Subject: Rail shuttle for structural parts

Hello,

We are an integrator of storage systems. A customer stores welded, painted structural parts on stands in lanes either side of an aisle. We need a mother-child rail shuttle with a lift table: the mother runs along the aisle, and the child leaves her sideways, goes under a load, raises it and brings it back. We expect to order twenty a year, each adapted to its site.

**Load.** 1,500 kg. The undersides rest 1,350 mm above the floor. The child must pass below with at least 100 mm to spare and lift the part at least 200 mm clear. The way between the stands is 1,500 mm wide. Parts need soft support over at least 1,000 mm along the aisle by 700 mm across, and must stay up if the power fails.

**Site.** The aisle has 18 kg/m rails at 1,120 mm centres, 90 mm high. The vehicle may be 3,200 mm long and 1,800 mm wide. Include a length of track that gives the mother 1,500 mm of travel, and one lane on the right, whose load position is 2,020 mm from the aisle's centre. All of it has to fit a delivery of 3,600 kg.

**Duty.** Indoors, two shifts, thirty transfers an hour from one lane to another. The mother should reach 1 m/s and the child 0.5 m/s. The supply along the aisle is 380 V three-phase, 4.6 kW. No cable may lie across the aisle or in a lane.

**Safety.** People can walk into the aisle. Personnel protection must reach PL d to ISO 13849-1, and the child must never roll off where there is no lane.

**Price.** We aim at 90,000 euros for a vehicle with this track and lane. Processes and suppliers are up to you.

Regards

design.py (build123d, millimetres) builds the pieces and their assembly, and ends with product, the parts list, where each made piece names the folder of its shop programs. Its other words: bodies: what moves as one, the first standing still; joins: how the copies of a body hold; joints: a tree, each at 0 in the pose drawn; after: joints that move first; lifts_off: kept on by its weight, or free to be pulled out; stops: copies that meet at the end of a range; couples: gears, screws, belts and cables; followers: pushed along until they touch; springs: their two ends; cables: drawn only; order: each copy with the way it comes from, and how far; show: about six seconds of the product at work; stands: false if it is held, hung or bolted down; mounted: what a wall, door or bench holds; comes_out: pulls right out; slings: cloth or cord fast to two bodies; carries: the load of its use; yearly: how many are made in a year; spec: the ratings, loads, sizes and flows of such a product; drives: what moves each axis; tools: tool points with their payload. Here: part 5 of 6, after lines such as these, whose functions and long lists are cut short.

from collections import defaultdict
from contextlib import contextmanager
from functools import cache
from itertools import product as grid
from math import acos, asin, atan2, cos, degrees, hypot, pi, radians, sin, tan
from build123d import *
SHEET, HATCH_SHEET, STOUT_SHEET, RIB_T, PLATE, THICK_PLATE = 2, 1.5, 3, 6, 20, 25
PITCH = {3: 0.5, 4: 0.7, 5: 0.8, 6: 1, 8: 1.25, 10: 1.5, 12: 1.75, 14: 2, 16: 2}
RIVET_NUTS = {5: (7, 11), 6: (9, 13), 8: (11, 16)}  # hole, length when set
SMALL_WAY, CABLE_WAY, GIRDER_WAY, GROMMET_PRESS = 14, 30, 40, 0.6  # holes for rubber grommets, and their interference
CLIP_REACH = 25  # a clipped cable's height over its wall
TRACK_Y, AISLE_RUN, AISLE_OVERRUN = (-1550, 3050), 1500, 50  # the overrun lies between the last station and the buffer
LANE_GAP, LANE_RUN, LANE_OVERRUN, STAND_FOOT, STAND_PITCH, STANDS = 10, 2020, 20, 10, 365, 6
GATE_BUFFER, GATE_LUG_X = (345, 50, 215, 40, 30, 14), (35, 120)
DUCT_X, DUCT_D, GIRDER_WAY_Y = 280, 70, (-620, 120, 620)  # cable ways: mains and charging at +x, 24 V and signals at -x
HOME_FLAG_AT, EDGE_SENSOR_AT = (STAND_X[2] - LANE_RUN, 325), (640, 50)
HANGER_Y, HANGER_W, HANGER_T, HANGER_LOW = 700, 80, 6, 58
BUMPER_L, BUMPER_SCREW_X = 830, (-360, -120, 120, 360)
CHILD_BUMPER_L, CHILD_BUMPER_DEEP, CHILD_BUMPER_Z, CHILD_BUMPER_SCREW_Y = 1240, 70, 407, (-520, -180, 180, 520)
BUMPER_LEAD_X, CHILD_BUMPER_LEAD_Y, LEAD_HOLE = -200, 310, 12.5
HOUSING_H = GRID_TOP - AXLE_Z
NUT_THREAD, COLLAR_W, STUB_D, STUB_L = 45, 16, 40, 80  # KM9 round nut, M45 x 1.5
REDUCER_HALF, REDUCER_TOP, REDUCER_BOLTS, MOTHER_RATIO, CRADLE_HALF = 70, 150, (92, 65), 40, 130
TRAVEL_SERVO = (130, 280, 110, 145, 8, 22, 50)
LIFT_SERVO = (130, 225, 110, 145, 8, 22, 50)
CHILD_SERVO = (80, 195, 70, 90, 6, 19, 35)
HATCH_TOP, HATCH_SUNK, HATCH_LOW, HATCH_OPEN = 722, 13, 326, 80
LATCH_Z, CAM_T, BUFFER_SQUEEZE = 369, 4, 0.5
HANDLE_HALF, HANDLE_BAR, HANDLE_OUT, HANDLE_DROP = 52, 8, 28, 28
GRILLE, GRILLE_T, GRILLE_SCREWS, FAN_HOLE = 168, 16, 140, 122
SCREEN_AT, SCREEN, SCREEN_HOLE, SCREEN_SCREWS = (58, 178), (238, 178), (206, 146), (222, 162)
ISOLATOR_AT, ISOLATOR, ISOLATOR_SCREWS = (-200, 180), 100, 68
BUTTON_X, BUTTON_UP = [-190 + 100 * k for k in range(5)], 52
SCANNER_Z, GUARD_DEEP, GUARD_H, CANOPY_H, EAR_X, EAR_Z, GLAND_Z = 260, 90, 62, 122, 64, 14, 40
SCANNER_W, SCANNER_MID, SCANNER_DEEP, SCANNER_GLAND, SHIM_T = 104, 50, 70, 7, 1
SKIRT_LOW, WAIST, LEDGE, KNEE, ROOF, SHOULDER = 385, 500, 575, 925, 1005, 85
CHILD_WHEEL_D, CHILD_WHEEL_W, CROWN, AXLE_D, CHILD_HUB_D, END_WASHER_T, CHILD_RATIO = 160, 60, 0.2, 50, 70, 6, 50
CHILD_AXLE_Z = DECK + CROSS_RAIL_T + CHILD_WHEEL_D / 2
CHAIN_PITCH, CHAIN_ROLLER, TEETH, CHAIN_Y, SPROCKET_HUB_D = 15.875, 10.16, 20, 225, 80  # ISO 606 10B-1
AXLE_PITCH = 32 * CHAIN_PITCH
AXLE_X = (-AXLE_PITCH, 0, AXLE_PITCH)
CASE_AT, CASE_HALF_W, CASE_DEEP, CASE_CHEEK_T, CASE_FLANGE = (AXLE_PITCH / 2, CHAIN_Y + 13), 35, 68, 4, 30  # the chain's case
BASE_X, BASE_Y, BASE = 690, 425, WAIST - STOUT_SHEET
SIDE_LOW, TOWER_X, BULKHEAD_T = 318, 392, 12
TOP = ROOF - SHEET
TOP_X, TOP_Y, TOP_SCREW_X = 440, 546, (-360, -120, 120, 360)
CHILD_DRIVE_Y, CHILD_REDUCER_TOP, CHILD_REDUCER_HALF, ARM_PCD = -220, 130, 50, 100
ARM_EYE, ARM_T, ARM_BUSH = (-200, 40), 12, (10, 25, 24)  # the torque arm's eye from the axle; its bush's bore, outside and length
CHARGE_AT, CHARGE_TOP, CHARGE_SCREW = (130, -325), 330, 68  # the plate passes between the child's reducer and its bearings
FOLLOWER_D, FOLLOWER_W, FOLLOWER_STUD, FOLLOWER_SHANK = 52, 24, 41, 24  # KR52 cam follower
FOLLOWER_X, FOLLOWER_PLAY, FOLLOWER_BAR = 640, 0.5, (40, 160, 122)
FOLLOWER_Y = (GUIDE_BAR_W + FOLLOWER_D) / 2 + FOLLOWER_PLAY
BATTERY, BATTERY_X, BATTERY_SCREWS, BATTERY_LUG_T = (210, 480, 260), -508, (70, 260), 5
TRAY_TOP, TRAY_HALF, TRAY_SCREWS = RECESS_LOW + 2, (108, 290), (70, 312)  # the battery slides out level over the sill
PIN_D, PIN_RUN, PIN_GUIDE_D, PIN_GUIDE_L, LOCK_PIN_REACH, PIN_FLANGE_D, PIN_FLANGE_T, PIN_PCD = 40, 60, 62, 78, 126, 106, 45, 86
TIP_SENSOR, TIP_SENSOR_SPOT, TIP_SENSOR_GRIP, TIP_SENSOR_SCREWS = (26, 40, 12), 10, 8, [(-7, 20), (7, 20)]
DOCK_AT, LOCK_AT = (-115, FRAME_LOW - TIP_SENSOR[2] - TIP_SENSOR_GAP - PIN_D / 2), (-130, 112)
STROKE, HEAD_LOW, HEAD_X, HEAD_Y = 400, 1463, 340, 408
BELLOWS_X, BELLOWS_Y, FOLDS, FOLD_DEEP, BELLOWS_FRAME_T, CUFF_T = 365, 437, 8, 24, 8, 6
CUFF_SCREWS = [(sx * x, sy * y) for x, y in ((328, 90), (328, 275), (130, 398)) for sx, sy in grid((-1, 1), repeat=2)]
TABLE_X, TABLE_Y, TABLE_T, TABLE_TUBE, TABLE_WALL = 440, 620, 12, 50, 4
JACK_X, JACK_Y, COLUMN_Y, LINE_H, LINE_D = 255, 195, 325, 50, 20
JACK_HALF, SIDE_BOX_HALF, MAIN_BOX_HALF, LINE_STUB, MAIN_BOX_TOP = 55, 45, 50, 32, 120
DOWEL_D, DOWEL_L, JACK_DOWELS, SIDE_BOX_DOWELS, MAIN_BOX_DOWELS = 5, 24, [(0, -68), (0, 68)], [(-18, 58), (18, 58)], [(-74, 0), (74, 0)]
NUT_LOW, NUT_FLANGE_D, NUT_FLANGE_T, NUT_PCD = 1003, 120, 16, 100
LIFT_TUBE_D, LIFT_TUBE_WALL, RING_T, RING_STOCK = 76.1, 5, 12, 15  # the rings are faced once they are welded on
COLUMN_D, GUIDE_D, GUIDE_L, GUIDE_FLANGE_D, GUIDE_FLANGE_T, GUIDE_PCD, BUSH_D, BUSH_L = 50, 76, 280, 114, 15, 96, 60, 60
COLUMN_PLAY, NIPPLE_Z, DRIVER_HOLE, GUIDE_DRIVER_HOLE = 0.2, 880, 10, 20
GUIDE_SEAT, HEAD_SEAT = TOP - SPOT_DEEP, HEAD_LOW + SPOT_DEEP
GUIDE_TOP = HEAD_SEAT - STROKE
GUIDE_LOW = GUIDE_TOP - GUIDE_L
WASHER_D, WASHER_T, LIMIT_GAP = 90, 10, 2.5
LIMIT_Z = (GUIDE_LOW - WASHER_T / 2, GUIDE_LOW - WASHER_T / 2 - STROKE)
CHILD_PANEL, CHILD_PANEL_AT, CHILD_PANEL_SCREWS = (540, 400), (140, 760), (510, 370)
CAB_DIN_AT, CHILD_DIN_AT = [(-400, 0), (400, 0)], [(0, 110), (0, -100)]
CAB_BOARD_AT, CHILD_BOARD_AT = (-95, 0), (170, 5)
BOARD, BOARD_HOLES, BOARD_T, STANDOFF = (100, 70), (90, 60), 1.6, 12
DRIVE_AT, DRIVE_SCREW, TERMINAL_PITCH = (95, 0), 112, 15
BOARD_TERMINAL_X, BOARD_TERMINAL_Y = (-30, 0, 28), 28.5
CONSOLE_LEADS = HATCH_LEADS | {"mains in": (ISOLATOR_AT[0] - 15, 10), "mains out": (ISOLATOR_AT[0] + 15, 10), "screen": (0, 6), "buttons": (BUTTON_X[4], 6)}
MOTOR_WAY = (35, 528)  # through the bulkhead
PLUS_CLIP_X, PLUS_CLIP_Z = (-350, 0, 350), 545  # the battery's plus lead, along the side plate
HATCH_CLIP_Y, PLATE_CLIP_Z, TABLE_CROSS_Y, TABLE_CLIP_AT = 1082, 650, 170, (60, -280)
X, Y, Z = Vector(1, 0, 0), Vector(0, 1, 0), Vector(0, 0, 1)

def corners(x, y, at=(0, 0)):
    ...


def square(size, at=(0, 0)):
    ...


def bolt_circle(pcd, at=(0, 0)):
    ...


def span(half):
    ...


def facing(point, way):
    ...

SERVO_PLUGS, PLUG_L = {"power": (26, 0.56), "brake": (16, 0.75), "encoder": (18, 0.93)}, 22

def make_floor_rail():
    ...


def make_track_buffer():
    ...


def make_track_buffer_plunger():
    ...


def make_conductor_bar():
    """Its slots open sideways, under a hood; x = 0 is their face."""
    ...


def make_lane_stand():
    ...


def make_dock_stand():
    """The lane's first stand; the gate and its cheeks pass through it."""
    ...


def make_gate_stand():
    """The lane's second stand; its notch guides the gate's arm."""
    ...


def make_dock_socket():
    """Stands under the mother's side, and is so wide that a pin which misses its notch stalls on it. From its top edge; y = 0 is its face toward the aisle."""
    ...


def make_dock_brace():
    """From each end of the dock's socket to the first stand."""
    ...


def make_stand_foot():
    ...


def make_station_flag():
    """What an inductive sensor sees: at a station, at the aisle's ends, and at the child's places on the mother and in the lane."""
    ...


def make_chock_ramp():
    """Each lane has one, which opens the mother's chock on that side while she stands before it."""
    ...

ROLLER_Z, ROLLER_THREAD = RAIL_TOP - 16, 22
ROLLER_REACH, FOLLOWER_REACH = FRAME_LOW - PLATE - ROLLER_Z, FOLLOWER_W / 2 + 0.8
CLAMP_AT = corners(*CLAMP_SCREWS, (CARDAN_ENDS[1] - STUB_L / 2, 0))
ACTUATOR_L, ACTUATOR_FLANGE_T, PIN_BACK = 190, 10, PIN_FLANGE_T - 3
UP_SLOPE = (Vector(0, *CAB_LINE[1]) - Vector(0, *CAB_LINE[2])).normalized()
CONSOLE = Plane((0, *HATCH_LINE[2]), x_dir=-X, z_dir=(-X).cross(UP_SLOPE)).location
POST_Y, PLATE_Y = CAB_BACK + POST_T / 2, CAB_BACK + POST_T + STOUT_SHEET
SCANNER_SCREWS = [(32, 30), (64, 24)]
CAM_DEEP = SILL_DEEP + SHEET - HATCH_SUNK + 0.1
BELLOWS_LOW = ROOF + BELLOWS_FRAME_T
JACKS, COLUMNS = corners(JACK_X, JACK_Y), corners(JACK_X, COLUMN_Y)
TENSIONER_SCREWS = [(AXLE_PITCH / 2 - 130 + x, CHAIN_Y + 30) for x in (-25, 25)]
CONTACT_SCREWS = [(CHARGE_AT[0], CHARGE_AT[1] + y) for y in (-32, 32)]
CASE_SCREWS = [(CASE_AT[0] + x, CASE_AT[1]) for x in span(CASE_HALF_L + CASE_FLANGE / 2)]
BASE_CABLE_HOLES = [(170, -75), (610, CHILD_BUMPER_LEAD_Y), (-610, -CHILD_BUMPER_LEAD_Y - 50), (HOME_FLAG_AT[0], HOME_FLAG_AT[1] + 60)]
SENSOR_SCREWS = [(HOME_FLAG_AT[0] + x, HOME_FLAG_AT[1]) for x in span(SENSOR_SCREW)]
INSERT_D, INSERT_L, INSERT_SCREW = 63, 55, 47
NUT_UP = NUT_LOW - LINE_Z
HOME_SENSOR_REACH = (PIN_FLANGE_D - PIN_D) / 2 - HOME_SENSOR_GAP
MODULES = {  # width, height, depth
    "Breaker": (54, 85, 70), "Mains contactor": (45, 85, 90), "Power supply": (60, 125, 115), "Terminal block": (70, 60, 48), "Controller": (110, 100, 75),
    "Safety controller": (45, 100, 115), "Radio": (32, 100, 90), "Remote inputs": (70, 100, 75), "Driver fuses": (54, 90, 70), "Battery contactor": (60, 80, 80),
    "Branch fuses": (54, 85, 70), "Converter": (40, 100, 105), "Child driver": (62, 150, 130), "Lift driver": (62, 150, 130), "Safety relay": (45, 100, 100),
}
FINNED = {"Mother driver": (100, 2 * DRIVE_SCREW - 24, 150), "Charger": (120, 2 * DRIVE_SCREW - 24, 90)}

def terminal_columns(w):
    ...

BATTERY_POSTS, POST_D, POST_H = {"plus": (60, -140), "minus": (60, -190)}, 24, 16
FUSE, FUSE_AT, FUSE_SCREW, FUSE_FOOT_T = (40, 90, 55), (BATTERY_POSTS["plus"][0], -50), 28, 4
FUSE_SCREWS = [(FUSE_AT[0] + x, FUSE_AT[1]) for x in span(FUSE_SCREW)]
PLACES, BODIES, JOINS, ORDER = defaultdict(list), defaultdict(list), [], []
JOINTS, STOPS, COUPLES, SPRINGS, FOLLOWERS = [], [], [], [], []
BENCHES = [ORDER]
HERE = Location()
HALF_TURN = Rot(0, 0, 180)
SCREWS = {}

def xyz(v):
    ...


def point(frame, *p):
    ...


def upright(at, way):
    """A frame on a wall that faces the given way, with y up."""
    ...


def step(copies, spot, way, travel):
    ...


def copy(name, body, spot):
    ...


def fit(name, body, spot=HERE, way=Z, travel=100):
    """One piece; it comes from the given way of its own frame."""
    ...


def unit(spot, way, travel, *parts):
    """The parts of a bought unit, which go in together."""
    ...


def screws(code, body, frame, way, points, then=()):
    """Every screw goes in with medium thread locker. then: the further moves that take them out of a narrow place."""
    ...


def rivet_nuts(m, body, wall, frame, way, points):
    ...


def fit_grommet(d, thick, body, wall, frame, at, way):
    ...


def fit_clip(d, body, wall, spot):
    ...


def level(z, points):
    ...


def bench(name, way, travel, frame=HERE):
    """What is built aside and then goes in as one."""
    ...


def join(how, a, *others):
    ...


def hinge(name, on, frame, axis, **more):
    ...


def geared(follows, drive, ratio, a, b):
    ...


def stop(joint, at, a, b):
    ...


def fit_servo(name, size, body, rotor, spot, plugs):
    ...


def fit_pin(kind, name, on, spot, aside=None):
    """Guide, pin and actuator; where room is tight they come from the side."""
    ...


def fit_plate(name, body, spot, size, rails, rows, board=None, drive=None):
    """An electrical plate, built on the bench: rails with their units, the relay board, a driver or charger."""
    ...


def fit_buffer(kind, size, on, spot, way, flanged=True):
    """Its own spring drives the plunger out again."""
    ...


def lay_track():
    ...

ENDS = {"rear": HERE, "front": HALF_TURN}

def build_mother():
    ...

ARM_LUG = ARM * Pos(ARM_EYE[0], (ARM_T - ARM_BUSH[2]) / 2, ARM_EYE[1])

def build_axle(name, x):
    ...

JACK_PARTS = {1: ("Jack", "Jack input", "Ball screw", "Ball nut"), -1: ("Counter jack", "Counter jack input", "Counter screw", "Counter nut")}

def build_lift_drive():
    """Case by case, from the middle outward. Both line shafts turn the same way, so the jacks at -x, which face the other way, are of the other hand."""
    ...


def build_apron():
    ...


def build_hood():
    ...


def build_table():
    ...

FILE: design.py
def build_child():
    c, t = "child", "table"
    with bench("child frame", Z, 0):
        base = fit("Base plate", c, Pos(0, 0, BASE))
        sides = [fit("Side plate", c, Pos(0, s * (BASE_Y + PLATE / 2), 0), Y * s) for s in (-1, 1)]
        join("weld", base, *sides, *[fit("Follower bar", c, Pos(x, 0, BASE - PLATE - FOLLOWER_BAR[2]), -Z) for x in span(FOLLOWER_X)])
        join("weld", base, fit("Arm lug", c, ARM_LUG, -Z), *[fit("Gate lug", c, Pos(0, DOCK_AT[0], 0) * side, -Z) for side in ENDS.values()])
        for y in span(CASE_HALF_W - CASE_CHEEK_T / 2):
            join("weld", base, fit("Chain cheek", c, Pos(CASE_AT[0], CASE_AT[1] + y, CHILD_AXLE_Z), -Z))
        for x in span(TOWER_X - BULKHEAD_T / 2):
            join("weld", fit("Bulkhead", c, Pos(x, 0, BASE), Z, 500), base, *sides)
    for at in BASE_CABLE_HOLES:
        fit_grommet(CABLE_WAY, PLATE, c, base, HERE, (*at, BASE), Z)
    fit_grommet(CABLE_WAY, BULKHEAD_T, c, "Bulkhead-2", HERE, (TOWER_X, *MOTOR_WAY), X)
    fit("Position sensor", c, Pos(*HOME_FLAG_AT, BASE - PLATE), -Z, 30)
    screws("ISO4762 M6x20", c, HERE, -Z, level(BASE - PLATE - 6, SENSOR_SCREWS))
    for x, y in corners(FOLLOWER_X, FOLLOWER_Y):
        spot, name = Pos(x, y, BASE - PLATE - FOLLOWER_BAR[2]), f"follower {len(PLACES['Follower roller']) + 1}"
        unit(spot, -Z, 50, ("Follower stud", c), ("Follower roller", name))
        hinge(name, c, spot * Pos(0, 0, -FOLLOWER_REACH), Z)
    for side in ENDS.values():
        fit_buffer("Gate buffer", GATE_BUFFER, c, Pos(0, DOCK_AT[0], GATE_BUFFER[0]) * side * Pos(GATE_LUG_X[1] + GATE_BUFFER[2], 0, 0) * Rot(0, 0, 90), -Y)
    fit("Charging shoe", c, Pos(*CHARGE_AT, BASE - PLATE), -Z, 30)
    screws("ISO4762 M6x20", c, HERE, -Z, level(BASE - PLATE - 6, CONTACT_SCREWS))
    _, middle, driven = [build_axle(name, x) for name, x in zip(("idle axle", "middle axle", "child drive axle"), AXLE_X)]
    drive = Pos(AXLE_PITCH, CHILD_DRIVE_Y, 0)
    screws("ISO4762 M10x40", c, ARM_LUG, Y, [(0, ARM_BUSH[2], 0)])
    fit_servo("Child servo", CHILD_SERVO, c, "child rotor", drive * Pos(0, 0, CHILD_AXLE_Z + CHILD_REDUCER_TOP), 0)
    geared("child rotor", "child drive axle", CHILD_RATIO, driven["hub"], driven["output"])
    fit("Tensioner", c, Pos(TENSIONER_SCREWS[0][0] + 25, CHAIN_Y, BASE - PLATE), -Z, 30)
    screws("ISO4762 M6x20", c, HERE, -Z, level(BASE - PLATE - 5, TENSIONER_SCREWS))
    BENCHES[-1].append({"put": [copy("Chain", c, Pos(0, CHAIN_Y, CHILD_AXLE_Z))], "in_place": "wound"})
    COUPLES.append({"follows": "middle axle", "drive": "child drive axle", "between": [middle["sprocket"], driven["sprocket"]], "belt": "Chain-1"})
    fit("Chain tray", c, Pos(*CASE_AT, CHILD_AXLE_Z), -Z, 170)
    screws("ISO4762 M6x12", c, HERE, -Z, level(BASE - PLATE - SHEET, CASE_SCREWS))
    build_lift_drive()
    fit_pin("Pin", "lock pin", c, Pos(*LOCK_AT, BASE) * HALF_TURN)
    tray, cells = Pos(BATTERY_X, 0, BASE), Pos(BATTERY_X, 0, TRAY_TOP)
    rivet_nuts(8, c, fit("Battery tray", c, tray, Z, 500), cells, Z, level(0, corners(*BATTERY_SCREWS)))
    screws("ISO4762 M8x20", c, tray, Z, level(STOUT_SHEET, corners(*TRAY_SCREWS)))
    rows = [[("Converter", -170), ("Radio", -100), ("Safety controller", -30), ("Controller", 70), ("Terminal block", 170)],
            [("Child driver", -170), ("Lift driver", -90), ("Driver fuses", -15), ("Battery contactor", 55), ("Branch fuses", 120), ("Safety relay", 175)]]
    fit_plate("Child plate", c, upright((TOWER_X + STOUT_SHEET, *CHILD_PANEL_AT), X), CHILD_PANEL_SCREWS, CHILD_DIN_AT, rows, CHILD_BOARD_AT)
    build_apron()
    for x in PLUS_CLIP_X:
        fit_clip(10, c, sides[1], upright((x, BASE_Y + PLATE, PLUS_CLIP_Z), Y) * Rot(0, 0, 90))
    with bench("battery", -X, 400):
        fit("Battery", c, cells)
        fit("Battery fuse", c, cells * Pos(*FUSE_AT, BATTERY[2]), Z, 20)
        screws("ISO7380 M5x12", c, cells, Z, level(BATTERY[2] + FUSE_FOOT_T, FUSE_SCREWS))
    screws("ISO4762 M8x20", c, cells, Z, level(BATTERY_LUG_T, corners(*BATTERY_SCREWS)))
    for z in LIMIT_Z:
        fit("Limit switch", c, facing((JACK_X, -BASE_Y - PLATE, z), -Y), Z, 90)
    with bench("top plate", Z, 140):
        fit_clip(6, c, fit("Top plate", c, Pos(0, 0, TOP)), Pos(*TABLE_CLIP_AT, TOP - PLATE) * Rot(0, 180, 0))
    screws("ISO10642 M10x40", c, HERE, Z, level(TOP, grid(TOP_SCREW_X, span(BASE_Y + PLATE / 2))))
    for k, at in enumerate(COLUMNS):
        seat = Pos(*at, GUIDE_SEAT) * Rot(0, 0, 90 if at[0] < 0 else -90)
        with bench(f"column {k + 1}", Z, 360):
            guide = fit("Column guide", c, seat)
            join("press", guide, fit("Column bush", c, Pos(*at, GUIDE_LOW), -Z, 70), fit("Column bush", c, Pos(*at, GUIDE_TOP - BUSH_L), Z, 70))
            fit("Column", t, Pos(*at, GUIDE_LOW), Z, 300)  # the room between the bushes is packed with grease
        screws("ISO4762 M10x30", c, HERE, Z, level(GUIDE_SEAT + GUIDE_FLANGE_T, bolt_circle(GUIDE_PCD, at)))
        nipple = copy("Grease nipple", c, seat * facing((0, -GUIDE_D / 2, NIPPLE_Z - GUIDE_SEAT), -Y))
        step([nipple], HERE, [X * (-at[0] / 4), Y * at[1]], 0)  # through the side plate's window
        washer = fit("Stop washer", t, Pos(*at, GUIDE_LOW), -Z, 20)
        screws("ISO4762 M16x35", t, HERE, -Z, [(*at, GUIDE_LOW - WASHER_T)])
    stop("lift", 0, washer, guide)
    stop("lift", -STROKE, "Head plate-1", guide)
    for k, at in enumerate(JACKS):
        foot = Pos(*at, NUT_LOW + NUT_FLANGE_T)
        with bench(f"lift tube {k + 1}", Z, 100):
            ring, pipe = fit("Foot ring", t, foot), fit("Lift tube", t, foot * Pos(0, 0, RING_T))
            join("weld", pipe, ring, fit("Head ring", t, Pos(*at, HEAD_SEAT - RING_T)))
        for x, y in bolt_circle(NUT_PCD):
            screws("ISO4762 M8x25", t, foot, Z, [(x, y, RING_T)], [Z * 60, Vector(x, y, 0) * 0.5, Z * 400])
    build_hood()
    fit("Bellows frame", c, Pos(0, 0, ROOF), Z, 480)
    unit(Pos(0, 0, BELLOWS_LOW), Z, 480, ("Bellows", c), ("Lower cuff", c, Pos(0, 0, 2)), ("Upper cuff", t, Pos(0, 0, HEAD_LOW - BELLOWS_LOW - 2 - CUFF_T)))
    screws("ISO4762 M6x30", c, HERE, Z, level(BELLOWS_LOW + 2 + CUFF_T, CUFF_SCREWS))
    build_table()


def put_together():
    lay_track()
    build_mother()
    with bench("child", Z, 520):
        build_child()
    stop("mother travel", -AISLE_OVERRUN, "Buffer lug-1", "Track buffer plunger-1")
    stop("mother travel", AISLE_RUN + AISLE_OVERRUN, "Buffer lug-1", "Track buffer plunger-2")
    stop("child travel", LANE_RUN + LANE_OVERRUN, "Follower bar-2", "Lane buffer plunger-1")


put_together()


# ---------------------------------------------------------------- Wiring

CABLES = []  # the ties along the straight runs and the edge trim in windows and notches are not drawn
MAINS, MOTOR, LOW, DATA, SAFE = "black rubber", "#f07818 rubber", "#2a4fb0 rubber", "#8b8f94 rubber", "#6a3d9a rubber"
PLUS, MINUS, EARTH, COAXIAL = "red rubber", "black rubber", "green rubber", "black plastic"
BEND = 3  # diameters
CONTROL_HATCH = "front right hatch"
LOOP_Y, LOOP_Z, OVER_PLATE = (1040, 940), (640, 500), 690  # a hatch's loops
LIFT_LOOP = (920, 860)  # the table's loop: where it comes up again, and its lowest place


def on(copy_name, *at):
    name, number = copy_name.rsplit("-", 1)
    return Vector(point(PLACES[name][int(number) - 1], *at))


def terminal(copy_name, side, k):
    """The k-th entry in a unit's upper (1) or lower (-1) face, row by row from the front."""
    w, h, d = (MODULES | FINNED)[copy_name.rsplit("-", 1)[0]]
    row, column = divmod(k, len(terminal_columns(w)))
    return on(copy_name, terminal_columns(w)[column], side * h / 2, (0.7 * d - 8) // 5 * 5 - TERMINAL_PITCH * row)


def upper(copy_name, k):
    return terminal(copy_name, 1, k)


def lower(copy_name, k):
    return terminal(copy_name, -1, k)


def board(number, j):
    """Terminal J1 to J5 of a relay board."""
    return on(f"Relay board-{number}", BOARD_TERMINAL_X[j - 1 if j < 4 else j - 3], (BOARD_TERMINAL_Y + 4) * (1 if j < 4 else -1), BOARD_T + 2)


def plug(servo, kind):
    flange, length = {"Travel": TRAVEL_SERVO, "Child": CHILD_SERVO, "Lift": LIFT_SERVO}[servo][:2]
    return on(f"{servo} servo-1", flange / 2 + PLUG_L, 0, SERVO_PLUGS[kind][1] * length)


def stud(number, side):
    return on(f"Earth stud-{number}", side * 15, 0, 10)


def welded_stud(number, side):
    return on(f"Welded earth stud-{number}", side * 15, 0, 10)


def bent(body, d, points):
    """Straights between the points, with a bend at each corner."""
    ways = [(b - a).normalized() for a, b in zip(points, points[1:])]
    marks = [(points[0], ways[0])]
    for corner, u, v in zip(points[1:], ways, ways[1:]):
        reach = BEND * d * u.cross(v).length / (1 + u.dot(v))
        marks += [(corner - u * reach, u)] * ((corner - u * reach - marks[-1][0]).length > 1) + [(corner + v * reach, v)]
    return [[body, xyz(p), xyz(way)] for p, way in (*marks, (points[-1], ways[-1]))]


def laid(body, d, start, legs, end):
    """A leg names an axis and the place on it where the cable turns; without a place it turns in line with its end. A slanted leg names two."""
    points = [start]
    for leg in legs.split():
        corner = list(points[-1])
        for word in leg.split(","):
            k = "xyz".index(word[0])
            corner[k] = float(word[1:] or tuple(end)[k])
        points.append(Vector(corner))
    return bent(body, d, [*points, end])


def wire(body, d, finish, start, legs, end, before=()):
    CABLES.append({"d": d, "finish": finish, "through": [*before, *laid(body, d, start, legs, end)]})


def hatch_wire(hatch, d, finish, start, legs, end):
    """Up the hatch's slope to a clip, through a hanging loop that lets it open, and down through a clip on the electrical plate."""
    s, x, run = (1 if start.Y > 0 else -1), start.X, HATCH_TOP - HATCH_SHEET - CLIP_REACH
    up = Vector(0, s * UP_SLOPE.Y, UP_SLOPE.Z)
    points = [start, start + up * ((run - start.Z) / up.Z), Vector(x, s * LOOP_Y[0], run), Vector(x, s * LOOP_Y[0], LOOP_Z[0])]
    loop = ["mother", xyz((x, s * sum(LOOP_Y) / 2, LOOP_Z[1])), [0, -s, 0]]
    wire("mother", d, finish, Vector(x, s * LOOP_Y[1], LOOP_Z[0]), f"z{OVER_PLATE} y{s * (PLATE_Y + CLIP_REACH)} {legs}", end, [*bent(hatch, d, points), loop])


def table_wire(d, finish, start, legs, end):
    """Hangs in a loop inside the bellows, from a clip on the table to one under the top plate."""
    x, (rise, lowest) = TABLE_CLIP_AT[0], LIFT_LOOP
    loop = ["child", xyz(((start.X + x) / 2, start.Y, lowest)), [1, 0, 0]]
    hanging = bent("table", d, [start, Vector(start.X, start.Y, HEAD_LOW)])
    wire("child", d, finish, Vector(x, start.Y, rise), f"z{TOP - PLATE - CLIP_REACH} {legs}", end, [*hanging, loop])


def bumper_lead(number):
    return on(f"Mother bumper-{number}", BUMPER_LEAD_X, 0, 0)


def station_lead(number):
    return on(f"Station sensor-{number}", 28, 0, HANGER_LOW + 52)


def tip_lead(number):
    return on(f"Tip sensor-{number}", 0, TIP_SENSOR[1] - TIP_SENSOR_SPOT, -TIP_SENSOR[2] / 2)


def fuse_lead(end):
    return on("Battery fuse-1", 0, end * FUSE[1] / 2, POST_H / 2)


def gland(scanner):
    return on(f"Scanner-{scanner}", 0, SCANNER_GLAND, GLAND_Z)


def desk(lead, up, deep):
    """Where a lead starts behind the control hatch's slope."""
    return on("Control hatch-1", *point(CONSOLE, CONSOLE_LEADS[lead][0], up, -deep))


# Mother: mains, motor and charging
hatch_wire(CONTROL_HATCH, 10, MAINS, desk("mains in", ISOLATOR_AT[1] + 27, 45), "z222 x262 y815 x,z", on("Collector-1", 0, 6, 185))
hatch_wire(CONTROL_HATCH, 10, MAINS, desk("mains out", ISOLATOR_AT[1] + 27, 45), "z585 y-910 z655 y x", upper("Breaker-1", 1))
wire("mother", 10, MAINS, lower("Breaker-1", 1), "z345 x-360 z230 x275 y z440 x", lower("Mains contactor-1", 1))
wire("mother", 8, MAINS, lower("Breaker-1", 2), "z445 y-930 x y", lower("Power supply-1", 0))
wire("mother", 8, MAINS, lower("Breaker-1", 0), "z380 y-780 x y", lower("Charger-1", 0))
wire("mother", 10, MAINS, upper("Mains contactor-1", 1), "z630 y920 z400 y810 x y", lower("Mother driver-1", 4))
wire("mother", 10, MOTOR, lower("Mother driver-1", 2), "z400 x z", plug("Travel", "power"))
wire("mother", 6, DATA, upper("Mother driver-1", 0), "z675 x z", plug("Travel", "encoder"))
wire("mother", 10, PLUS, lower("Charger-1", 3), "z242 x285 y x", on("Charging plate-1", 0, 0, 0))
# Mother: protective earth
wire("mother", 5, EARTH, on("Collector-1", 25, 6, 165), "y840 x100 z225 y x160 z", stud(1, 1))
wire("mother", 5, EARTH, stud(1, -1), "x245 y850 z y", stud(3, 1))
wire("mother", 5, EARTH, stud(2, 1), "x360 y-850 z y", stud(7, -1))
wire("mother", 5, EARTH, stud(5, 1), "x-40 z y915 x", welded_stud(1, 1))
wire("mother", 5, EARTH, stud(8, -1), "x-135 z690 x y-885 z", welded_stud(5, 1))
wire("mother", 5, EARTH, stud(4, 1), "x-680 z y850 x-640 y", welded_stud(4, 1))
wire("mother", 5, EARTH, stud(7, 1), "x680 z y-850 x640 y", welded_stud(8, 1))
hatch_wire("rear right hatch", 6, EARTH, welded_stud(2, -1), "z615 y865 x680 y z", stud(3, -1))
hatch_wire("rear left hatch", 6, EARTH, welded_stud(3, -1), "z600 x-440 y865 z y", stud(4, -1))
hatch_wire("front left hatch", 6, EARTH, welded_stud(6, -1), "z y-865 x-540 y", stud(6, 1))
hatch_wire(CONTROL_HATCH, 6, EARTH, welded_stud(7, -1), "z615 y-865 z y", stud(8, 1))
# Mother: 24 V
wire("mother", 6, LOW, upper("Power supply-1", 2), "z635 x y", upper("Terminal block-2", 0))
wire("mother", 8, LOW, lower("Terminal block-2", 0), "z245 x-275 y x", lower("Terminal block-1", 2))
wire("mother", 4, LOW, upper("Terminal block-2", 3), "z620 y-900 x y", upper("Safety controller-1", 0))
wire("mother", 4, LOW, upper("Terminal block-2", 2), "z615 y-900 x y", upper("Controller-1", 0))
wire("mother", 4, LOW, lower("Terminal block-2", 2), "z495 y x", on("Fan-2", 0, -60, -20))
wire("mother", 4, LOW, lower("Terminal block-1", 0), "z495 x y", on("Fan-1", 0, -60, -20))
wire("mother", 4, LOW, upper("Terminal block-1", 4), "z625 y x", upper("Safety relay-1", 0))
wire("mother", 4, LOW, upper("Terminal block-1", 3), "z665 x y", upper("Mother driver-1", 1))

wire("mother", 4, LOW, upper("Terminal block-1", 2), "z650 y870 x y", upper("Remote inputs-1", 0))
wire("mother", 4, LOW, upper("Terminal block-1", 1), "z678 y x", upper("Radio-1", 0))
wire("mother", 4, LOW, upper("Safety relay-1", 2), "z620 x y", board(1, 1))
wire("mother", 5, LOW, board(1, 4), "z485 x z", plug("Travel", "brake"))
wire("mother", 6, LOW, lower("Safety relay-1", 2), "z213 x297 y z", on("Actuator-1", 10, 46, ACTUATOR_L))
wire("mother", 6, LOW, lower("Safety relay-1", 5), "z330 y800 x345 y845 z232 x300 y-60 y-110,z262 x-322 y,z", on("Actuator-2", -10, 46, ACTUATOR_L))
wire("mother", 4, LOW, upper("Controller-1", 1), "z700 y-805 x y", on("Beacon base-1", 0, 0, -18))
# Mother: bus, antenna and controls
wire("mother", 5, DATA, lower("Controller-1", 0), "z360 y-885 x-245 z208 x-290 y-400 x275 y z", on("Actuator-1", -10, 46, ACTUATOR_L))
wire("mother", 5, DATA, lower("Controller-1", 5), "z315 x250,y-810 x-160 z215 x-253 y z", on("Actuator-2", 10, 46, ACTUATOR_L))
wire("mother", 4, DATA, upper("Controller-1", 3), "z665 y-810 x y", upper("Charger-1", 4))
wire("mother", 5, DATA, upper("Safety controller-1", 2), "z625 x y", upper("Controller-1", 5))
wire("mother", 6, DATA, lower("Safety controller-1", 0), "z370 x-275 z222 y z400 x", lower("Remote inputs-1", 0))
wire("mother", 5, DATA, upper("Remote inputs-1", 4), "z700 x y", upper("Mother driver-1", 4))
wire("mother", 4, DATA, upper("Remote inputs-1", 3), "z660 y870 x y", board(1, 2))
wire("mother", 5, COAXIAL, upper("Radio-1", 1), "z685 x,y", on("Roof antenna-1", 0, 0, -18))
hatch_wire(CONTROL_HATCH, 6, DATA, desk("screen", SCREEN_AT[1] + SCREEN_HOLE[1] / 2 - 1, 26), "z585 y-880 z625 x y", upper("Controller-1", 2))
hatch_wire(CONTROL_HATCH, 6, DATA, desk("buttons", BUTTON_UP + 20, 35), "z600 x y-880 z640 y", upper("Controller-1", 4))
for n in range(5, 9):
    wire(CONTROL_HATCH, 5, DATA, on(f"Contact block-{n}", 15, 0, -35), "", on(f"Contact block-{n + 1}", -15, 0, -35))
# Mother: safety circuit
wire("mother", 5, SAFE, lower("Radio-1", 0), "z465 x,y", lower("Remote inputs-1", 5))
wire("mother", 5, SAFE, upper("Remote inputs-1", 1), "z654 x,y", upper("Safety relay-1", 1))
wire("mother", 5, SAFE, upper("Remote inputs-1", 2), "z672 x,y", upper("Mains contactor-1", 0))
wire("mother", 5, SAFE, upper("Remote inputs-1", 10), "z682 y855 x,y", upper("Mother driver-1", 9))
wire("mother", 4, SAFE, on("Contact block-1", 0, 0, -46), "x645 z425 y810 x y", lower("Remote inputs-1", 1))
wire("mother", 4, SAFE, on("Contact block-2", 0, 0, -46), "x z450 y", lower("Remote inputs-1", 4))
wire("mother", 4, SAFE, on("Contact block-3", 0, 0, -46), "x z450 y", lower("Safety controller-1", 1))
wire("mother", 4, SAFE, on("Contact block-4", 0, 0, -46), "x z450 y", lower("Safety controller-1", 2))
wire("mother", 5, SAFE, gland(1), "y1275 z335 y1220 x-365 z410 x y", lower("Remote inputs-1", 3))
wire("mother", 5, SAFE, gland(2), "y x", lower("Safety controller-1", 8))
wire("mother", 4, SAFE, bumper_lead(1), "y1265 z330 x-300 y z440 x", lower("Remote inputs-1", 6))
wire("mother", 4, SAFE, bumper_lead(2), "y-1265 z320 y x", lower("Safety controller-1", 7))
wire("mother", 4, SAFE, lower("Safety controller-1", 3), "z345 x-305,y-910 z212 y-620 x y", station_lead(1))
wire("mother", 4, SAFE, lower("Remote inputs-1", 2), "z380 x-305 z228 y620 x y", station_lead(2))
wire("mother", 4, SAFE, lower("Remote inputs-1", 7), "z370 x-245,y870 z205 x-285 y620 x y", station_lead(3))
wire("mother", 4, SAFE, lower("Remote inputs-1", 8), "z360 x-335 z212 x-297 y x", on("Pin sensor-1", 0, 0, 20))
wire("mother", 4, SAFE, lower("Safety controller-1", 4), "z335 x-215,y-910 z198 x-262,z217 y120 x y", on("Edge sensor-1", 0, 0, 20))
wire("mother", 4, SAFE, lower("Safety controller-1", 5), "z325 x-185,y-910 z200 y-870 x-270 y-40 x270 y120,z205 x y", on("Edge sensor-2", 0, 0, 20))
wire("mother", 4, SAFE, lower("Remote inputs-1", 12), "z445 x-220,y855 z238 x-263 y-48 x240 z149 x570 y z", on("Dock sensor-1", 0, 0, 20))
wire("mother", 4, SAFE, lower("Remote inputs-1", 11), "z455 x-190,y855 z232 x-258 y-34 x240 z x", tip_lead(1))
wire("mother", 4, SAFE, lower("Remote inputs-1", 10), "z475 x-160,y855 z226 x-253 y-26 x240 z149 x z", on("Home sensor-1", 0, 0, 20))
wire("mother", 4, SAFE, lower("Safety controller-1", 10), "z330 x250,y-810 x-190 z256 x-290 z230 y-48 z149 x-570 y z", on("Dock sensor-2", 0, 0, 20))
wire("mother", 4, SAFE, lower("Safety controller-1", 13), "z340 x-220 z262 x-297 z237 y-34 z x", tip_lead(2))
wire("mother", 4, SAFE, lower("Safety controller-1", 12), "z350 x-250 z268 x-303 z230 y-26 z149 x z", on("Home sensor-2", 0, 0, 20))
# Child: 48 V and motors
wire("child", 9, PLUS, on("Battery-1", *BATTERY_POSTS["plus"], BATTERY[2] + POST_H / 2) + Y * POST_D / 2, "", fuse_lead(-1))
wire("child", 10, PLUS, fuse_lead(1), f"y345 z{PLUS_CLIP_Z} y{BASE_Y + PLATE + CLIP_REACH} x y", lower("Battery contactor-1", 2))
wire("child", 9, MINUS, on("Battery-1", *BATTERY_POSTS["minus"], BATTERY[2] + POST_H), "z950 y-275 z815 x400 z510 y x", lower("Lift driver-1", 2))
wire("child", 9, PLUS, upper("Battery contactor-1", 0), "z740 x,y", upper("Driver fuses-1", 1))
wire("child", 8, PLUS, lower("Driver fuses-1", 2), "z550 x,y", lower("Lift driver-1", 5))
wire("child", 7, PLUS, lower("Driver fuses-1", 0), "z590 x510 y60,z555 y x", lower("Child driver-1", 5))
wire("child", 7, MINUS, upper("Lift driver-1", 6), "z765 y", upper("Child driver-1", 8))
wire("child", 15, MOTOR, lower("Child driver-1", 0), "z535 x625 y z", plug("Child", "power"))
wire("child", 18, MOTOR, lower("Lift driver-1", 0), f"z{MOTOR_WAY[1]} x200 y,z", plug("Lift", "power"))
wire("child", 6, DATA, upper("Child driver-1", 0), "z760 x590 y z", plug("Child", "encoder"))
wire("child", 6, DATA, upper("Lift driver-1", 0), "z810 y-160 x315 y x125 z", plug("Lift", "encoder"))
wire("child", 5, PLUS, on("Charging shoe-1", 22, -12, -35), "x185 y-130 x615 y10 z590 y x", lower("Branch fuses-1", 1))
wire("child", 5, MINUS, on("Charging shoe-1", 22, 12, -35), "x170 y-80 z505 x370 z555 y-180 x y", lower("Child driver-1", 7))
wire("child", 9, PLUS, lower("Battery contactor-1", 1), "z575 x510 z738 y x", upper("Branch fuses-1", 1))
wire("child", 4, PLUS, lower("Branch fuses-1", 0), "z595 x490 z770 x y", lower("Converter-1", 2))
wire("child", 4, MINUS, upper("Child driver-1", 1), "z760 x505 z800 x", lower("Converter-1", 1))
# Child: 24 V
wire("child", 6, LOW, upper("Converter-1", 1), "z975 x y", upper("Terminal block-3", 2))
wire("child", 4, LOW, upper("Terminal block-3", 1), "z940 x475 y x", upper("Radio-2", 0))
wire("child", 4, LOW, upper("Terminal block-3", 0), "z960 x y", upper("Safety controller-2", 0))
wire("child", 4, LOW, upper("Terminal block-3", 5), "z940 y x", upper("Controller-2", 0))
wire("child", 4, LOW, lower("Terminal block-3", 3), "z815 x,y", upper("Safety relay-2", 2))
wire("child", 4, LOW, upper("Terminal block-3", 3), "z975 x460 y-545 x z845 y", on("Fan-3", 0, 60, -20))
wire("child", 4, LOW, upper("Terminal block-3", 4), "z930 x475 y x", on("Fan-4", 0, 60, -20))
wire("child", 4, LOW, upper("Safety relay-2", 0), "z822 x,y", board(2, 1))
wire("child", 5, LOW, board(2, 4), "z716 x605 y z", plug("Child", "brake"))
wire("child", 5, LOW, board(2, 5), "z716 y450 x115 z y", plug("Lift", "brake"))
wire("child", 6, LOW, lower("Safety relay-2", 2), "z580 y450 x-75 z y15 x", on("Actuator-3", 0, 69, ACTUATOR_L - 10))
wire("child", 4, LOW, upper("Controller-2", 1), "z965 x395 y x", on("Beacon base-2", 0, 0, -18))
wire("child", 4, LOW, upper("Controller-2", 2), "z940 x470 z995 y z965 x", on("Beacon base-3", 0, 0, -18))
# Child: bus, antennas and sensors
wire("child", 5, DATA, lower("Radio-2", 0), "z795 y90 x485 y x", lower("Controller-2", 1))
wire("child", 5, DATA, lower("Controller-2", 0), "z755 y460 z x-70 y15 x", on("Actuator-3", 0, 69, ACTUATOR_L - 25))
wire("child", 5, DATA, upper("Safety controller-2", 2), "z950 y x", upper("Controller-2", 7))
wire("child", 5, DATA, lower("Controller-2", 2), "z785 x y", upper("Lift driver-1", 2))
wire("child", 5, DATA, upper("Lift driver-1", 3), "z760 y", upper("Child driver-1", 5))
wire("child", 4, DATA, lower("Controller-2", 9), "z805 y265 x480 y z830 x", board(2, 2))
wire("child", 4, DATA, lower("Controller-2", 8), "z782 y255 x497 y z824 x", board(2, 3))
wire("child", 5, COAXIAL, on("Antenna-1", 0, 0, -16), "x-400 y-450 z945 x y", upper("Radio-2", 1))
wire("child", 5, COAXIAL, on("Antenna-2", 0, 0, -16), "x490 y z950 x", upper("Radio-2", 2))
wire("child", 4, DATA, on("Limit switch-1", 0, 0, 20), "y-485 x435 y-275 x405 y x", lower("Controller-2", 3))
wire("child", 4, DATA, on("Limit switch-2", 0, 0, 20), "y-485 z505 x465 y140 x485,y185 z765 x y", lower("Controller-2", 4))
table_wire(6, DATA, on("Load sensor-1", 0, 0, 20), "y-315 z910 y-275 x z950 y", upper("Controller-2", 10))
# Child: safety circuit
wire("child", 5, SAFE, lower("Radio-2", 1), "z785 x,y", lower("Safety controller-2", 3))
wire("child", 5, SAFE, lower("Safety controller-2", 2), "z775 x,y", upper("Safety relay-2", 3))
wire("child", 5, SAFE, lower("Safety controller-2", 8), "z770 x,y", upper("Battery contactor-1", 5))
wire("child", 4, SAFE, lower("Safety controller-2", 0), "z800 y z830 x505 z795 x", upper("Lift driver-1", 1))
wire("child", 4, SAFE, lower("Safety controller-2", 9), "z782 x,y", upper("Child driver-1", 14))
wire("child", 4, SAFE, on("Contact block-10", 15, 0, -34), "x-515 y-550 z980 x y", upper("Safety controller-2", 3))
wire("child", 4, SAFE, on("Contact block-11", -15, 0, -34), "x z985 y", upper("Safety controller-2", 4))
wire("child", 5, SAFE, gland(3), "x625 z775 x y", lower("Safety controller-2", 1))
wire("child", 5, SAFE, gland(4), "x-615 z425 x-575 z465 x615 z740 y x", lower("Safety controller-2", 4))
wire("child", 4, SAFE, on("Child bumper-1", -CHILD_BUMPER_LEAD_Y, 0, 0), "x615 z735 y x", lower("Safety controller-2", 5))
wire("child", 4, SAFE, on("Child bumper-2", -CHILD_BUMPER_LEAD_Y, 0, 0), "x-610 y-360 z505 y-450 x y15 z745 y", lower("Safety controller-2", 7))
wire("child", 4, SAFE, on("Position sensor-1", 0, 20, -40), "y385 z525 y470 x520 z752 y x", lower("Safety controller-2", 6))


# ---------------------------------------------------------------- Pieces

S235, DC01, C45, ALLOY, BRONZE, GALVANISED = "mild steel S235", "steel DC01", "steel C45", "alloy steel 42CrMo4", "phosphor bronze", "galvanised steel DX51D"
GREY, WHITE, ORANGE, HEAD_GREY, ZINC, BLACKED = "#4a5a5d paint", "#f3f3f0 paint", "#ea531c paint", "#5f625c paint", "zinc steel", "blackened steel"
RED, BLACK, PALE, NAVY, GEARBOX = "#e0101a plastic", "black plastic", "#c9cbc9 plastic", "#2b3550 rubber", "#35598c paint"

MADE = [
    (S235, GREY, ["Inner girder", "Outer girder", "Cross plate", "Middle plate", "End member", "Side tube", "Docking tube", "Frame corner", "Wheel pad", "Adjuster rib", "Drive cradle", "Sill bar", "Post",
                  "Bumper hood", "Buffer lug", "Sensor hanger", "Socket bridge", "Lock socket", "Dock socket", "Station flag", "End plate", "Bumper carrier", "Bumper spacer", "Roller plate", "Lane stand", "Stand foot",
                  "Dock stand", "Gate stand", "Dock brace", "Gate cheek", "Gate", "Lane stop", "Front floor", "Rear floor", "Torque arm", "Arm lug", "Gate lug",
                  "Pin hanger", "Chock", "Chock keeper", "Chock rib", "Chock ramp",
                  "Base plate", "Side plate", "Bulkhead", "Follower bar", "Chain cheek", "Top plate"]),
    (S235, WHITE, ["Front deck", "Rear deck", "Cabinet rib", "Top rail", "Hinge bar", "Hatch rib", "Table plate", "Table side", "Table cross", "Table cap", "Bearer"]),
    (DC01, WHITE, ["Fan cheek", "Vent cheek", "Fan cheek edge", "Vent cheek edge", "Mullion", "Fan sill", "Vent sill", "Back wall", "Stop pocket", "Hatch", "Control hatch"]),
    (DC01, GREY, ["Well strip", "End strip", "Chain tray", "Wheel cover"]),
    (DC01, "#cfe3b8 paint", ["Duct cover"]),
    (DC01, ORANGE, ["Antenna corner", "Plain corner", "Front left shoulder", "Front right shoulder", "Rear left shoulder", "Rear right shoulder", "Roof", "End rib", "Side rib",
                    "End sill", "Side sill", "End panel", "Side panel"]),
    (S235, ORANGE, ["Panel post", "Skirt", "Neck", "Waist ring", "Ledge ring", "Antenna plate", "Scanner canopy", "Scanner guard"]),
    (S235, HEAD_GREY, ["Head plate", "Bellows frame", "Lift tube", "Foot ring", "Head ring"]),
    (S235, ZINC, ["Claw", "End washer", "Stop washer", "Bearing cover", "Battery tray"]),
    (S235, "steel", ["Guide bar", "Lane guide bar"]),
    (S235, BLACKED, ["Bearing housing", "Pin guide", "Column guide"]),
    (C45, "steel", ["Cross rail", "Lane rail", "Drive axle", "Middle axle", "Idle axle"]),
    (ALLOY, BLACKED, ["Mother wheel", "Child wheel", "Drive shaft", "Idle shaft", "Pin", "Docking pin"]),
    ("hardened shaft steel", "chrome", ["Column"]),
    (BRONZE, BRONZE, ["Pin bush", "Column bush"]),
    (GALVANISED, ZINC, ["Cabinet plate", "Child plate", "Scanner shim"]),
    ("rubber NBR", "#1b8fd6 plastic", ["Short pad", "Long pad"]),
    ("FR4", "green plastic", ["Relay board"]),
]


def tapped(m, points, way, deep, pitch=None, male=False):
    """Threads that start at the points and run the given way."""
    return [{"male": male, "d": m, "pitch": pitch or PITCH[m], "from": xyz(p), "to": xyz(Vector(p) + way * deep)} for p in points]


def male(m, pitch, start, end):
    return tapped(m, [(0, 0, start)], Z, end - start, pitch, True)


def female(m, pitch, start, end):
    return tapped(m, [(0, 0, start)], Z, end - start, pitch)


def bought(what, finish, grams, threads=None, material=None):
    return {"bought": what, "finish": finish, "grams": grams} | ({"threads": threads} if threads else {}) | ({"material": material} if material else {})


def motor_threads(size, top):
    return tapped(size[4], level(top, bolt_circle(size[3])), -Z, 20)


M22 = male(22, 1.5, -18, 0)
SOLD_AS = {
    "travel servo": "AC servo motor 380 V 3 kW 3000 rpm, with 24 V spring brake and absolute encoder",
    "child servo": "DC servo motor 48 V 1 kW 3000 rpm, with 24 V spring brake and absolute encoder",
    "lift servo": "DC servo motor 48 V 1.5 kW 3000 rpm, with 24 V spring brake and absolute encoder",
    "mother reducer": "hypoid servo reducer 40:1, size 140, 600 N m, double output shaft, keyed input hub",
    "child reducer": "hypoid reducer 50:1, 250 N m, hollow shaft 50, shaft-mounted, keyed input hub",
    "main box": "bevel gearbox 4:1, through shaft 20, keyed input hub",
    "side box": "bevel gearbox 2:1, through shaft 20",
    "jack": "ball screw jack 40 x 10, 25 kN, with 2:1 bevel gearbox, thrust bearings and safety nut; bevel wheel below, rises with its input clockwise",
    "counter jack": "ball screw jack 40 x 10, 25 kN, with 2:1 bevel gearbox, thrust bearings and safety nut; bevel wheel above, rises with its input anticlockwise",
    "cardan shaft": "universal-joint shaft 600 N m, keyed bores 40, one half-shell clamping hub",
    "track buffer": "hydraulic buffer on a floor bracket, stroke 150, 3000 J, self-resetting",
    "lane buffer": "hydraulic buffer with rear flange and small head, stroke 50, 700 J, self-resetting",
    "gate buffer": "hydraulic buffer with rear flange, stroke 50, 700 J, self-resetting",
    "wheel bearing": "sealed spherical roller bearing BS2-2210-2RS, 50 x 90 x 28",
    "flange bearing": "sealed flange bearing UCF210, locked by its set screws",
    "guide roller": "polyurethane guide roller 140 x 26 on ball bearings, stud M20 x 1.5",
    "follower": "sealed cam follower KR52, stud M20 x 1.5",
    "chock roller": "polyurethane stud roller 52 x 24 on ball bearings, stud M20 x 1.5",
    "actuator": "linear actuator 24 V 120 W, 1 kN, 30 mm/s, stroke 60, self-locking, with its driver and end switches",
    "hinge": "screw-on cabinet hinge 60, with opening stop",
    "latch": "quarter-turn latch with 8 mm square for a cabinet key, settable grip and friction seal",
    "beacon": "LED beacon 24 V 3 W, red, stud M22",
    "bellows": "pleated bellows of coated fabric, eight folds, with its two steel cuffs",
    "screen": "touch panel 8 inch, 24 V 8 W",
}
BOUGHT = {
    "Floor rail": bought("light rail 18 kg/m", "steel", 18 * (TRACK_Y[1] - TRACK_Y[0]), material="steel C45"),
    "Track buffer": bought(SOLD_AS["track buffer"], GREY, 9000), "Track buffer plunger": bought(SOLD_AS["track buffer"], "steel", 1000),
    "Lane buffer": bought(SOLD_AS["lane buffer"], BLACKED, 1400), "Lane buffer plunger": bought(SOLD_AS["lane buffer"], "steel", 120),
    "Gate buffer": bought(SOLD_AS["gate buffer"], BLACKED, 1400), "Gate buffer plunger": bought(SOLD_AS["gate buffer"], "steel", 150),
    "Chock pin": bought("clevis pin 16 x 75 with a groove for its clip", ZINC, 135),
    "Gate pin": bought("clevis pin 16 x 50 with a groove for its clip", ZINC, 95), "Gate clip": {"bought": "DIN6799 12"},
    "Gate spring": bought("gas spring 18/8, 150 N, stroke 100, 285 long, with ball sockets", "black paint", 160),
    "Conductor bar": bought("four-pole conductor bar 380 V 60 A, finger-safe, side entry under a hood", "grey plastic", 4000),
    "Collector": bought("sprung current collector, four poles, 380 V 40 A", BLACK, 900),
    "Station sensor": bought("inductive safety sensor 80 x 40, range 20, PL d, 24 V 0.5 W", "#a8a496 plastic", 250),
    "Position sensor": bought("inductive safety sensor 40 x 40, range 20, PL d, 24 V 0.5 W", "#a8a496 plastic", 300),
    "Pin sensor": bought("inductive safety sensor M18 with lock nut, range 5, PL d, 24 V 0.3 W", "brass", 90, male(18, 1, -PLATE, 0)),
    "Home sensor": bought("inductive safety sensor M12 with lock nut, range 4, PL d, 24 V 0.3 W", "brass", 35, male(12, 1, -HOME_SENSOR_REACH, 0)),
    "Tip sensor": bought("inductive safety sensor 40 x 26 x 12, range 4, PL d, 24 V 0.3 W", BLACK, 25),
    "Dock sensor": bought("inductive safety sensor M30 with lock nut, range 15, PL d, 24 V 0.5 W", BLACK, 180, male(30, 1.5, -PLATE, 0)),
    "Edge sensor": bought("photoelectric sensor M18 with test input, range 250, 24 V 0.5 W", BLACK, 40, male(18, 1, -STOUT_SHEET - 6, 0)),
    "Sensor nut": bought("sensor nut M18 x 1", "brass", 8, female(18, 1, 0, 4)),
    "Travel servo": bought(SOLD_AS["travel servo"], "black paint", 12000), "Travel servo rotor": bought(SOLD_AS["travel servo"], "steel", 4000),
    "Child servo": bought(SOLD_AS["child servo"], "black paint", 3200), "Child servo rotor": bought(SOLD_AS["child servo"], "steel", 1000),
    "Lift servo": bought(SOLD_AS["lift servo"], "black paint", 8000), "Lift servo rotor": bought(SOLD_AS["lift servo"], "steel", 2800),
    "Mother reducer": bought(SOLD_AS["mother reducer"], GEARBOX, 22000, motor_threads(TRAVEL_SERVO, REDUCER_TOP) + tapped(12, level(HOUSING_H, corners(*REDUCER_BOLTS)), -Z, PLATE)),
    "Mother reducer input": bought(SOLD_AS["mother reducer"], "steel", 900), "Mother reducer output": bought(SOLD_AS["mother reducer"], "steel", 7000),
    "Child reducer": bought(SOLD_AS["child reducer"], GEARBOX, 6500, motor_threads(CHILD_SERVO, CHILD_REDUCER_TOP) + tapped(8, [(x, CHILD_REDUCER_HALF, z) for x, z in bolt_circle(ARM_PCD)], -Y, 18)),
    "Child reducer input": bought(SOLD_AS["child reducer"], "steel", 700), "Child reducer output": bought(SOLD_AS["child reducer"], "steel", 3300),
    "Main box": bought(SOLD_AS["main box"], GEARBOX, 6500, motor_threads(LIFT_SERVO, MAIN_BOX_TOP)),
    "Main box input": bought(SOLD_AS["main box"], "steel", 700), "Main box output": bought(SOLD_AS["main box"], "steel", 1300),
    "Side box": bought(SOLD_AS["side box"], GEARBOX, 4200), "Side box input": bought(SOLD_AS["side box"], "steel", 260), "Side box output": bought(SOLD_AS["side box"], "steel", 660),
    **{name: bought(SOLD_AS[names[0].lower()], *rest) for names in JACK_PARTS.values() for name, rest in zip(names, (
        (GEARBOX, 7500), ("steel", 260), ("steel", 6200), ("steel", 2300, tapped(8, level(NUT_UP, bolt_circle(NUT_PCD)), Z, NUT_FLANGE_T))))},
    "Dowel": {"bought": f"ISO2338 {DOWEL_D}x{DOWEL_L}"}, "Grease nipple": bought("grease nipple DIN 71412 A M6", ZINC, 3, male(6, 1, -5.5, 0)),
    "Arm bush": bought("bonded torque arm bush 10 x 25 x 24 with steel sleeves", BLACKED, 35),
    "Short coupling": bought("jaw coupling 48, keyed bores 20", "aluminium", 400), "Long coupling": bought("spacer jaw coupling 48, keyed bores 20", "aluminium", 600),
    "Cardan shaft": bought(SOLD_AS["cardan shaft"], "black paint", 7000, tapped(8, level(0, CLAMP_AT), Z, 20)), "Cardan cap": bought(SOLD_AS["cardan shaft"], "black paint", 1000),
    "Bearing outer": bought(SOLD_AS["wheel bearing"], "steel", 330), "Bearing inner": bought(SOLD_AS["wheel bearing"], "steel", 390),
    "Flange bearing": bought(SOLD_AS["flange bearing"], "#3d6b52 paint", 1800), "Bearing insert": bought(SOLD_AS["flange bearing"], "steel", 700, tapped(8, [(0, -INSERT_D / 2, INSERT_SCREW)], Y, (INSERT_D - AXLE_D) / 2)),
    "Round nut": bought("self-locking round nut KM9, M45 x 1.5", "steel", 120, female(NUT_THREAD, 1.5, 0, 10)),
    "Wheel key": bought("parallel key DIN 6885 A 14 x 9 x 70", "steel", 66), "Stub key": bought("parallel key DIN 6885 A 12 x 8 x 70", "steel", 50),
    "Axle key": bought("parallel key DIN 6885 A 14 x 9 x 63", "steel", 59), "Sprocket key": bought("parallel key DIN 6885 A 14 x 9 x 36", "steel", 33),
    "Guide roller stud": bought(SOLD_AS["guide roller"], ZINC, 550, male(20, 1.5, 0, ROLLER_THREAD)), "Guide roller": bought(SOLD_AS["guide roller"], "#b9852f plastic", 1500),
    "Follower stud": bought(SOLD_AS["follower"], "steel", 250, male(20, 1.5, FOLLOWER_SHANK, FOLLOWER_STUD)), "Follower roller": bought(SOLD_AS["follower"], "steel", 300),
    "Chock roller stud": bought(SOLD_AS["chock roller"], ZINC, 150, male(20, 1.5, 0, ROLLER_THREAD)), "Chock roller": bought(SOLD_AS["chock roller"], "#b9852f plastic", 150),
    "Sprocket": bought("sprocket 10B-1, 20 teeth, keyed bore 50", BLACKED, 1020, tapped(8, [(0, 19, SPROCKET_HUB_D / 2)], -Z, 11.2)),
    "Chain": bought("roller chain 10B-1, 84 links", BLACKED, 1250),
    "Tensioner": bought("sprung chain tensioner for 10B-1", BLACK, 250),
    "Actuator": bought(SOLD_AS["actuator"], "aluminium", 1400), "Actuator rod": bought(SOLD_AS["actuator"], "steel", 300, male(12, 1.75, PIN_BACK - PIN_FLANGE_T - 18, PIN_BACK - PIN_FLANGE_T)),
    "Eye bolt": bought("eye bolt DIN 580 M16", ZINC, 280, male(16, 2, -27, 0)),
    "Scanner": bought("safety laser scanner 24 V 4 W, PL d", "#8a949c plastic", 800, [t for s in (-1, 1) for t in tapped(5, [(s * SCANNER_W / 2, y, z) for y, z in SCANNER_SCREWS], X * -s, 14)]),
    "Mother bumper": bought("safety bumper 830, 24 V, on an aluminium rail", NAVY, 1600, tapped(6, [(x, 0, 0) for x in BUMPER_SCREW_X], Y, 14)),
    "Child bumper": bought("safety bumper 1240 x 70, 24 V, on an aluminium rail", NAVY, 2300, tapped(6, [(x, 0, 0) for x in CHILD_BUMPER_SCREW_Y], Y, 14)),
    "Grille": bought("louvred filter grille 168", PALE, 200, tapped(4, level(0, square(GRILLE_SCREWS)), Z, 10)),
    "Fan": bought("filter fan 120, 24 V 5 W, with finger guard", BLACK, 320),
    "Stop button": bought("emergency stop button, head 40, M22", RED, 45, M22), "Stop guard": bought("guard collar for a stop button", "#e2e2de plastic", 60),
    "Yellow lamp": bought("pilot lamp 24 V 0.5 W, yellow, M22", "#f0dc10 plastic", 20, M22), "Red lamp": bought("pilot lamp 24 V 0.5 W, red, M22", RED, 20, M22),
    "Green button": bought("push button, green, M22", "#12a03c plastic", 20, M22), "Red button": bought("push button, red, M22", RED, 20, M22),
    "Selector": bought("selector switch, green, M22", "#12a03c plastic", 25, M22), "Legend holder": bought("legend holder for a 22 mm control", "#77797a plastic", 3),
    "Contact block": bought("contact block 24 V 2 A with lamp socket and fixing ring", BLACK, 35, female(22, 1.5, -18, 0)),
    "Ring nut": bought("panel nut M22 x 1.5", ZINC, 12, female(22, 1.5, 0, 6)),
    "Beacon base": bought(SOLD_AS["beacon"], PALE, 70, M22), "Beacon lens": bought(SOLD_AS["beacon"], RED, 60),
    "Screen case": bought(SOLD_AS["screen"], "#dcdddf plastic", 900, tapped(4, level(0, corners(SCREEN_SCREWS[0] / 2, SCREEN_SCREWS[1] / 2)), Z, 10)),
    "Screen glass": bought(SOLD_AS["screen"], "#72bf3a plastic", 140),
    "Isolator": bought("rotary isolator switch, three poles, 380 V 32 A", RED, 380, tapped(4, level(0, square(ISOLATOR_SCREWS)), Z, 10)),
    "Antenna": bought("glass-fibre antenna 2.4 GHz, stud M16", "#dfe2e6 plastic", 260, male(16, 2, -16, 0)), "Antenna nut": {"bought": "ISO4035 M16"},
    "Roof antenna": bought("low roof antenna 2.4 GHz, stud M22", "#dfe2e6 plastic", 120, M22),
    "Hatch seal": bought("self-adhesive sponge EPDM seal, bonded into a frame", "grey rubber", 70, material="foam"),
    "Fixed leaf": bought(SOLD_AS["hinge"], WHITE, 40), "Moving leaf": bought(SOLD_AS["hinge"], WHITE, 55),
    "Latch body": bought(SOLD_AS["latch"], "chrome", 50, M22), "Latch spindle": bought(SOLD_AS["latch"], "chrome", 30, female(5, 0.8, 0.2 - CAM_DEEP - CAM_T, 10 - CAM_DEEP)),
    "Latch cam": bought("ramped steel cam 4 mm for a quarter-turn latch", ZINC, 24),
    "Handle": bought("cranked bow handle 104", "chrome", 80, tapped(4, [(x, 0, 0) for x in span(HANDLE_HALF)], Z, 10)),
    "Hatch buffer": bought("self-adhesive rubber buffer 12 x 6.5", "black rubber", 1, material="rubber"),
    "Short ball stud": bought("ball stud 10, M6, short", ZINC, 9, male(6, 1, -RIB_T, 0)), "Long ball stud": bought("ball stud 10, M6, long", ZINC, 14, male(6, 1, -RIB_T, 0)),
    "Gas spring": bought("gas spring 18/8, 120 N, stroke 250, 615 long, with ball sockets", "black paint", 300),
    "Bellows": bought(SOLD_AS["bellows"], "#27324a fabric", 3500, material="fabric"),
    "Lower cuff": bought(SOLD_AS["bellows"], ZINC, 3100), "Upper cuff": bought(SOLD_AS["bellows"], ZINC, 3100, tapped(6, level(0, CUFF_SCREWS), Z, CUFF_T)),
    "Limit switch": bought("inductive limit switch M18 with lock nut, range 5, 24 V 0.3 W", "brass", 110, male(18, 1, -PLATE, 0)),
    "Load sensor": bought("photoelectric sensor M18, 24 V 0.5 W", BLACK, 40, male(18, 1, 0.5 - TABLE_T, 0)),
    "Mounting rail": bought("mounting rail EN 60715 35 x 7.5", ZINC, 160), "Standoff": bought("brass standoff M3 x 12", "brass", 3, male(3, 0.5, -5, 0) + female(3, 0.5, STANDOFF - 7, STANDOFF)),
    "Earth stud": bought("earth stud M6 with lock washer and ring terminals", "brass", 20, male(6, 1, -10, 0)), "Welded earth stud": bought("weld-on earth stud M6 with ring terminal", ZINC, 15, material=S235),
    "Breaker": bought("circuit breaker, three poles, 380 V 16 A, rail clip", PALE, 360), "Mains contactor": bought("contactor 380 V 25 A with mirror contact, coil 24 V 5 W, rail clip", PALE, 500),
    "Power supply": bought("power supply 380 V to 24 V 10 A, rail clip", "aluminium", 1000), "Terminal block": bought("terminal block 24 V 20 A with a fuse for each way, rail clip", "grey plastic", 150),
    "Controller": bought("PLC 24 V 10 W, rail clip", "#3f464d plastic", 450), "Safety controller": bought("safety controller 24 V 6 W, PL e, with a safe protocol over bus and radio, rail clip", "#e8c714 plastic", 320),
    "Radio": bought("wireless client 24 V 4 W, rail clip", "#3f464d plastic", 300), "Remote inputs": bought("safe remote input and output module 24 V 4 W, rail clip", "#e8c714 plastic", 260),
    "Safety relay": bought("safety relay 24 V 8 A, two force-guided channels with feedback, PL e, rail clip", "#e8c714 plastic", 280),
    "Battery fuse": bought("fuse switch 48 V 80 A, screw-on, with covered terminals", PALE, 250), "Battery contactor": bought("contactor 48 V 150 A with mirror contact, coil 24 V 5 W, rail clip", BLACK, 520),
    "Driver fuses": bought("fuse holder 48 V, one way of 40 A and one of 50 A, rail clip", PALE, 220),
    "Branch fuses": bought("fuse holder 48 V, one way of 32 A and one of 10 A, rail clip", PALE, 180),
    "Converter": bought("converter 48 V to 24 V 10 A, rail clip", "aluminium", 620),
    "Child driver": bought("servo driver 48 V 30 A, 75 A peak, safe torque off, rail clip", "#2c3036 plastic", 1100),
    "Lift driver": bought("servo driver 48 V 40 A, 100 A peak, safe torque off, rail clip", "#2c3036 plastic", 1200),
    "Mother driver": bought("servo driver 380 V 3 kW, 12 A, 30 A peak, safe torque off, with braking resistor", "#2c3036 plastic", 2700),
    "Charger": bought("battery charger 380 V to 48 V 25 A", "aluminium", 3200),
    "Battery": bought("LiFePO4 battery 48 V 100 Ah with protection circuit and thermistor, in a steel case with lugs and handles", "#27446e paint", 46000,
                      tapped(5, level(BATTERY[2], FUSE_SCREWS), -Z, 12)),
    "Charging plate": bought("charging contact plate 48 V 40 A", BLACK, 450), "Charging shoe": bought("sprung charging collector 48 V 40 A", BLACK, 600),
    "Lock nut": {"bought": "ISO4035 M12"}, "Earth nut": {"bought": "ISO4032 M6"},
    **{f"Rivet nut M{m}": bought(f"flush steel rivet nut M{m}", ZINC, round(0.07 * m * m, 1), female(m, PITCH[m], -length, m + 1 - length)) for m, (_, length) in RIVET_NUTS.items()},
    **{f"Grommet {d}": bought(f"push-in rubber membrane grommet {d} for sheet", "black rubber", d // 14, material="rubber") for d in (SMALL_WAY, CABLE_WAY)},
    **{f"Cable bush {d}": bought(f"push-in rubber cable bush {d} x 20", "black rubber", d // 8, material="rubber") for d in (CABLE_WAY, GIRDER_WAY, DUCT_D)},
    **{f"Cable clip {d}": bought(f"bonded stand-off with a tie for a cable of {d}", BLACK, 2) for d in (6, 10)},
}

PIECES = {name: {"folder": name.lower().replace(" ", "_"), "material": material, "finish": finish} for material, finish, names in MADE for name in names}
PIECES |= BOUGHT | {name: {"bought": code} for name, code in SCREWS.items()}

if __name__ == "__main__":
    assembly = Compound(children=[
        *[at * make_floor_rail() for at in PLACES["Floor rail"]],  # Floor rail
        *[at * make_track_buffer() for at in PLACES["Track buffer"]],  # Track buffer
        *[at * make_track_buffer_plunger() for at in PLACES["Track buffer plunger"]],  # Track buffer plunger
        *[at * make_conductor_bar() for at in PLACES["Conductor bar"]],  # Conductor bar
        *[at * make_station_flag() for at in PLACES["Station flag"]],  # Station flag
        *[at * make_stand_foot() for at in PLACES["Stand foot"]],  # Stand foot
        *[at * make_lane_stand() for at in PLACES["Lane stand"]],  # Lane stand
        *[at * make_dock_socket() for at in PLACES["Dock socket"]],  # Dock socket
        *[at * make_dock_stand() for at in PLACES["Dock stand"]],  # Dock stand
        *[at * make_gate_stand() for at in PLACES["Gate stand"]],  # Gate stand
        *[at * make_dock_brace() for at in PLACES["Dock brace"]],  # Dock brace
        *[at * make_chock_ramp() for at in PLACES["Chock ramp"]],  # Chock ramp
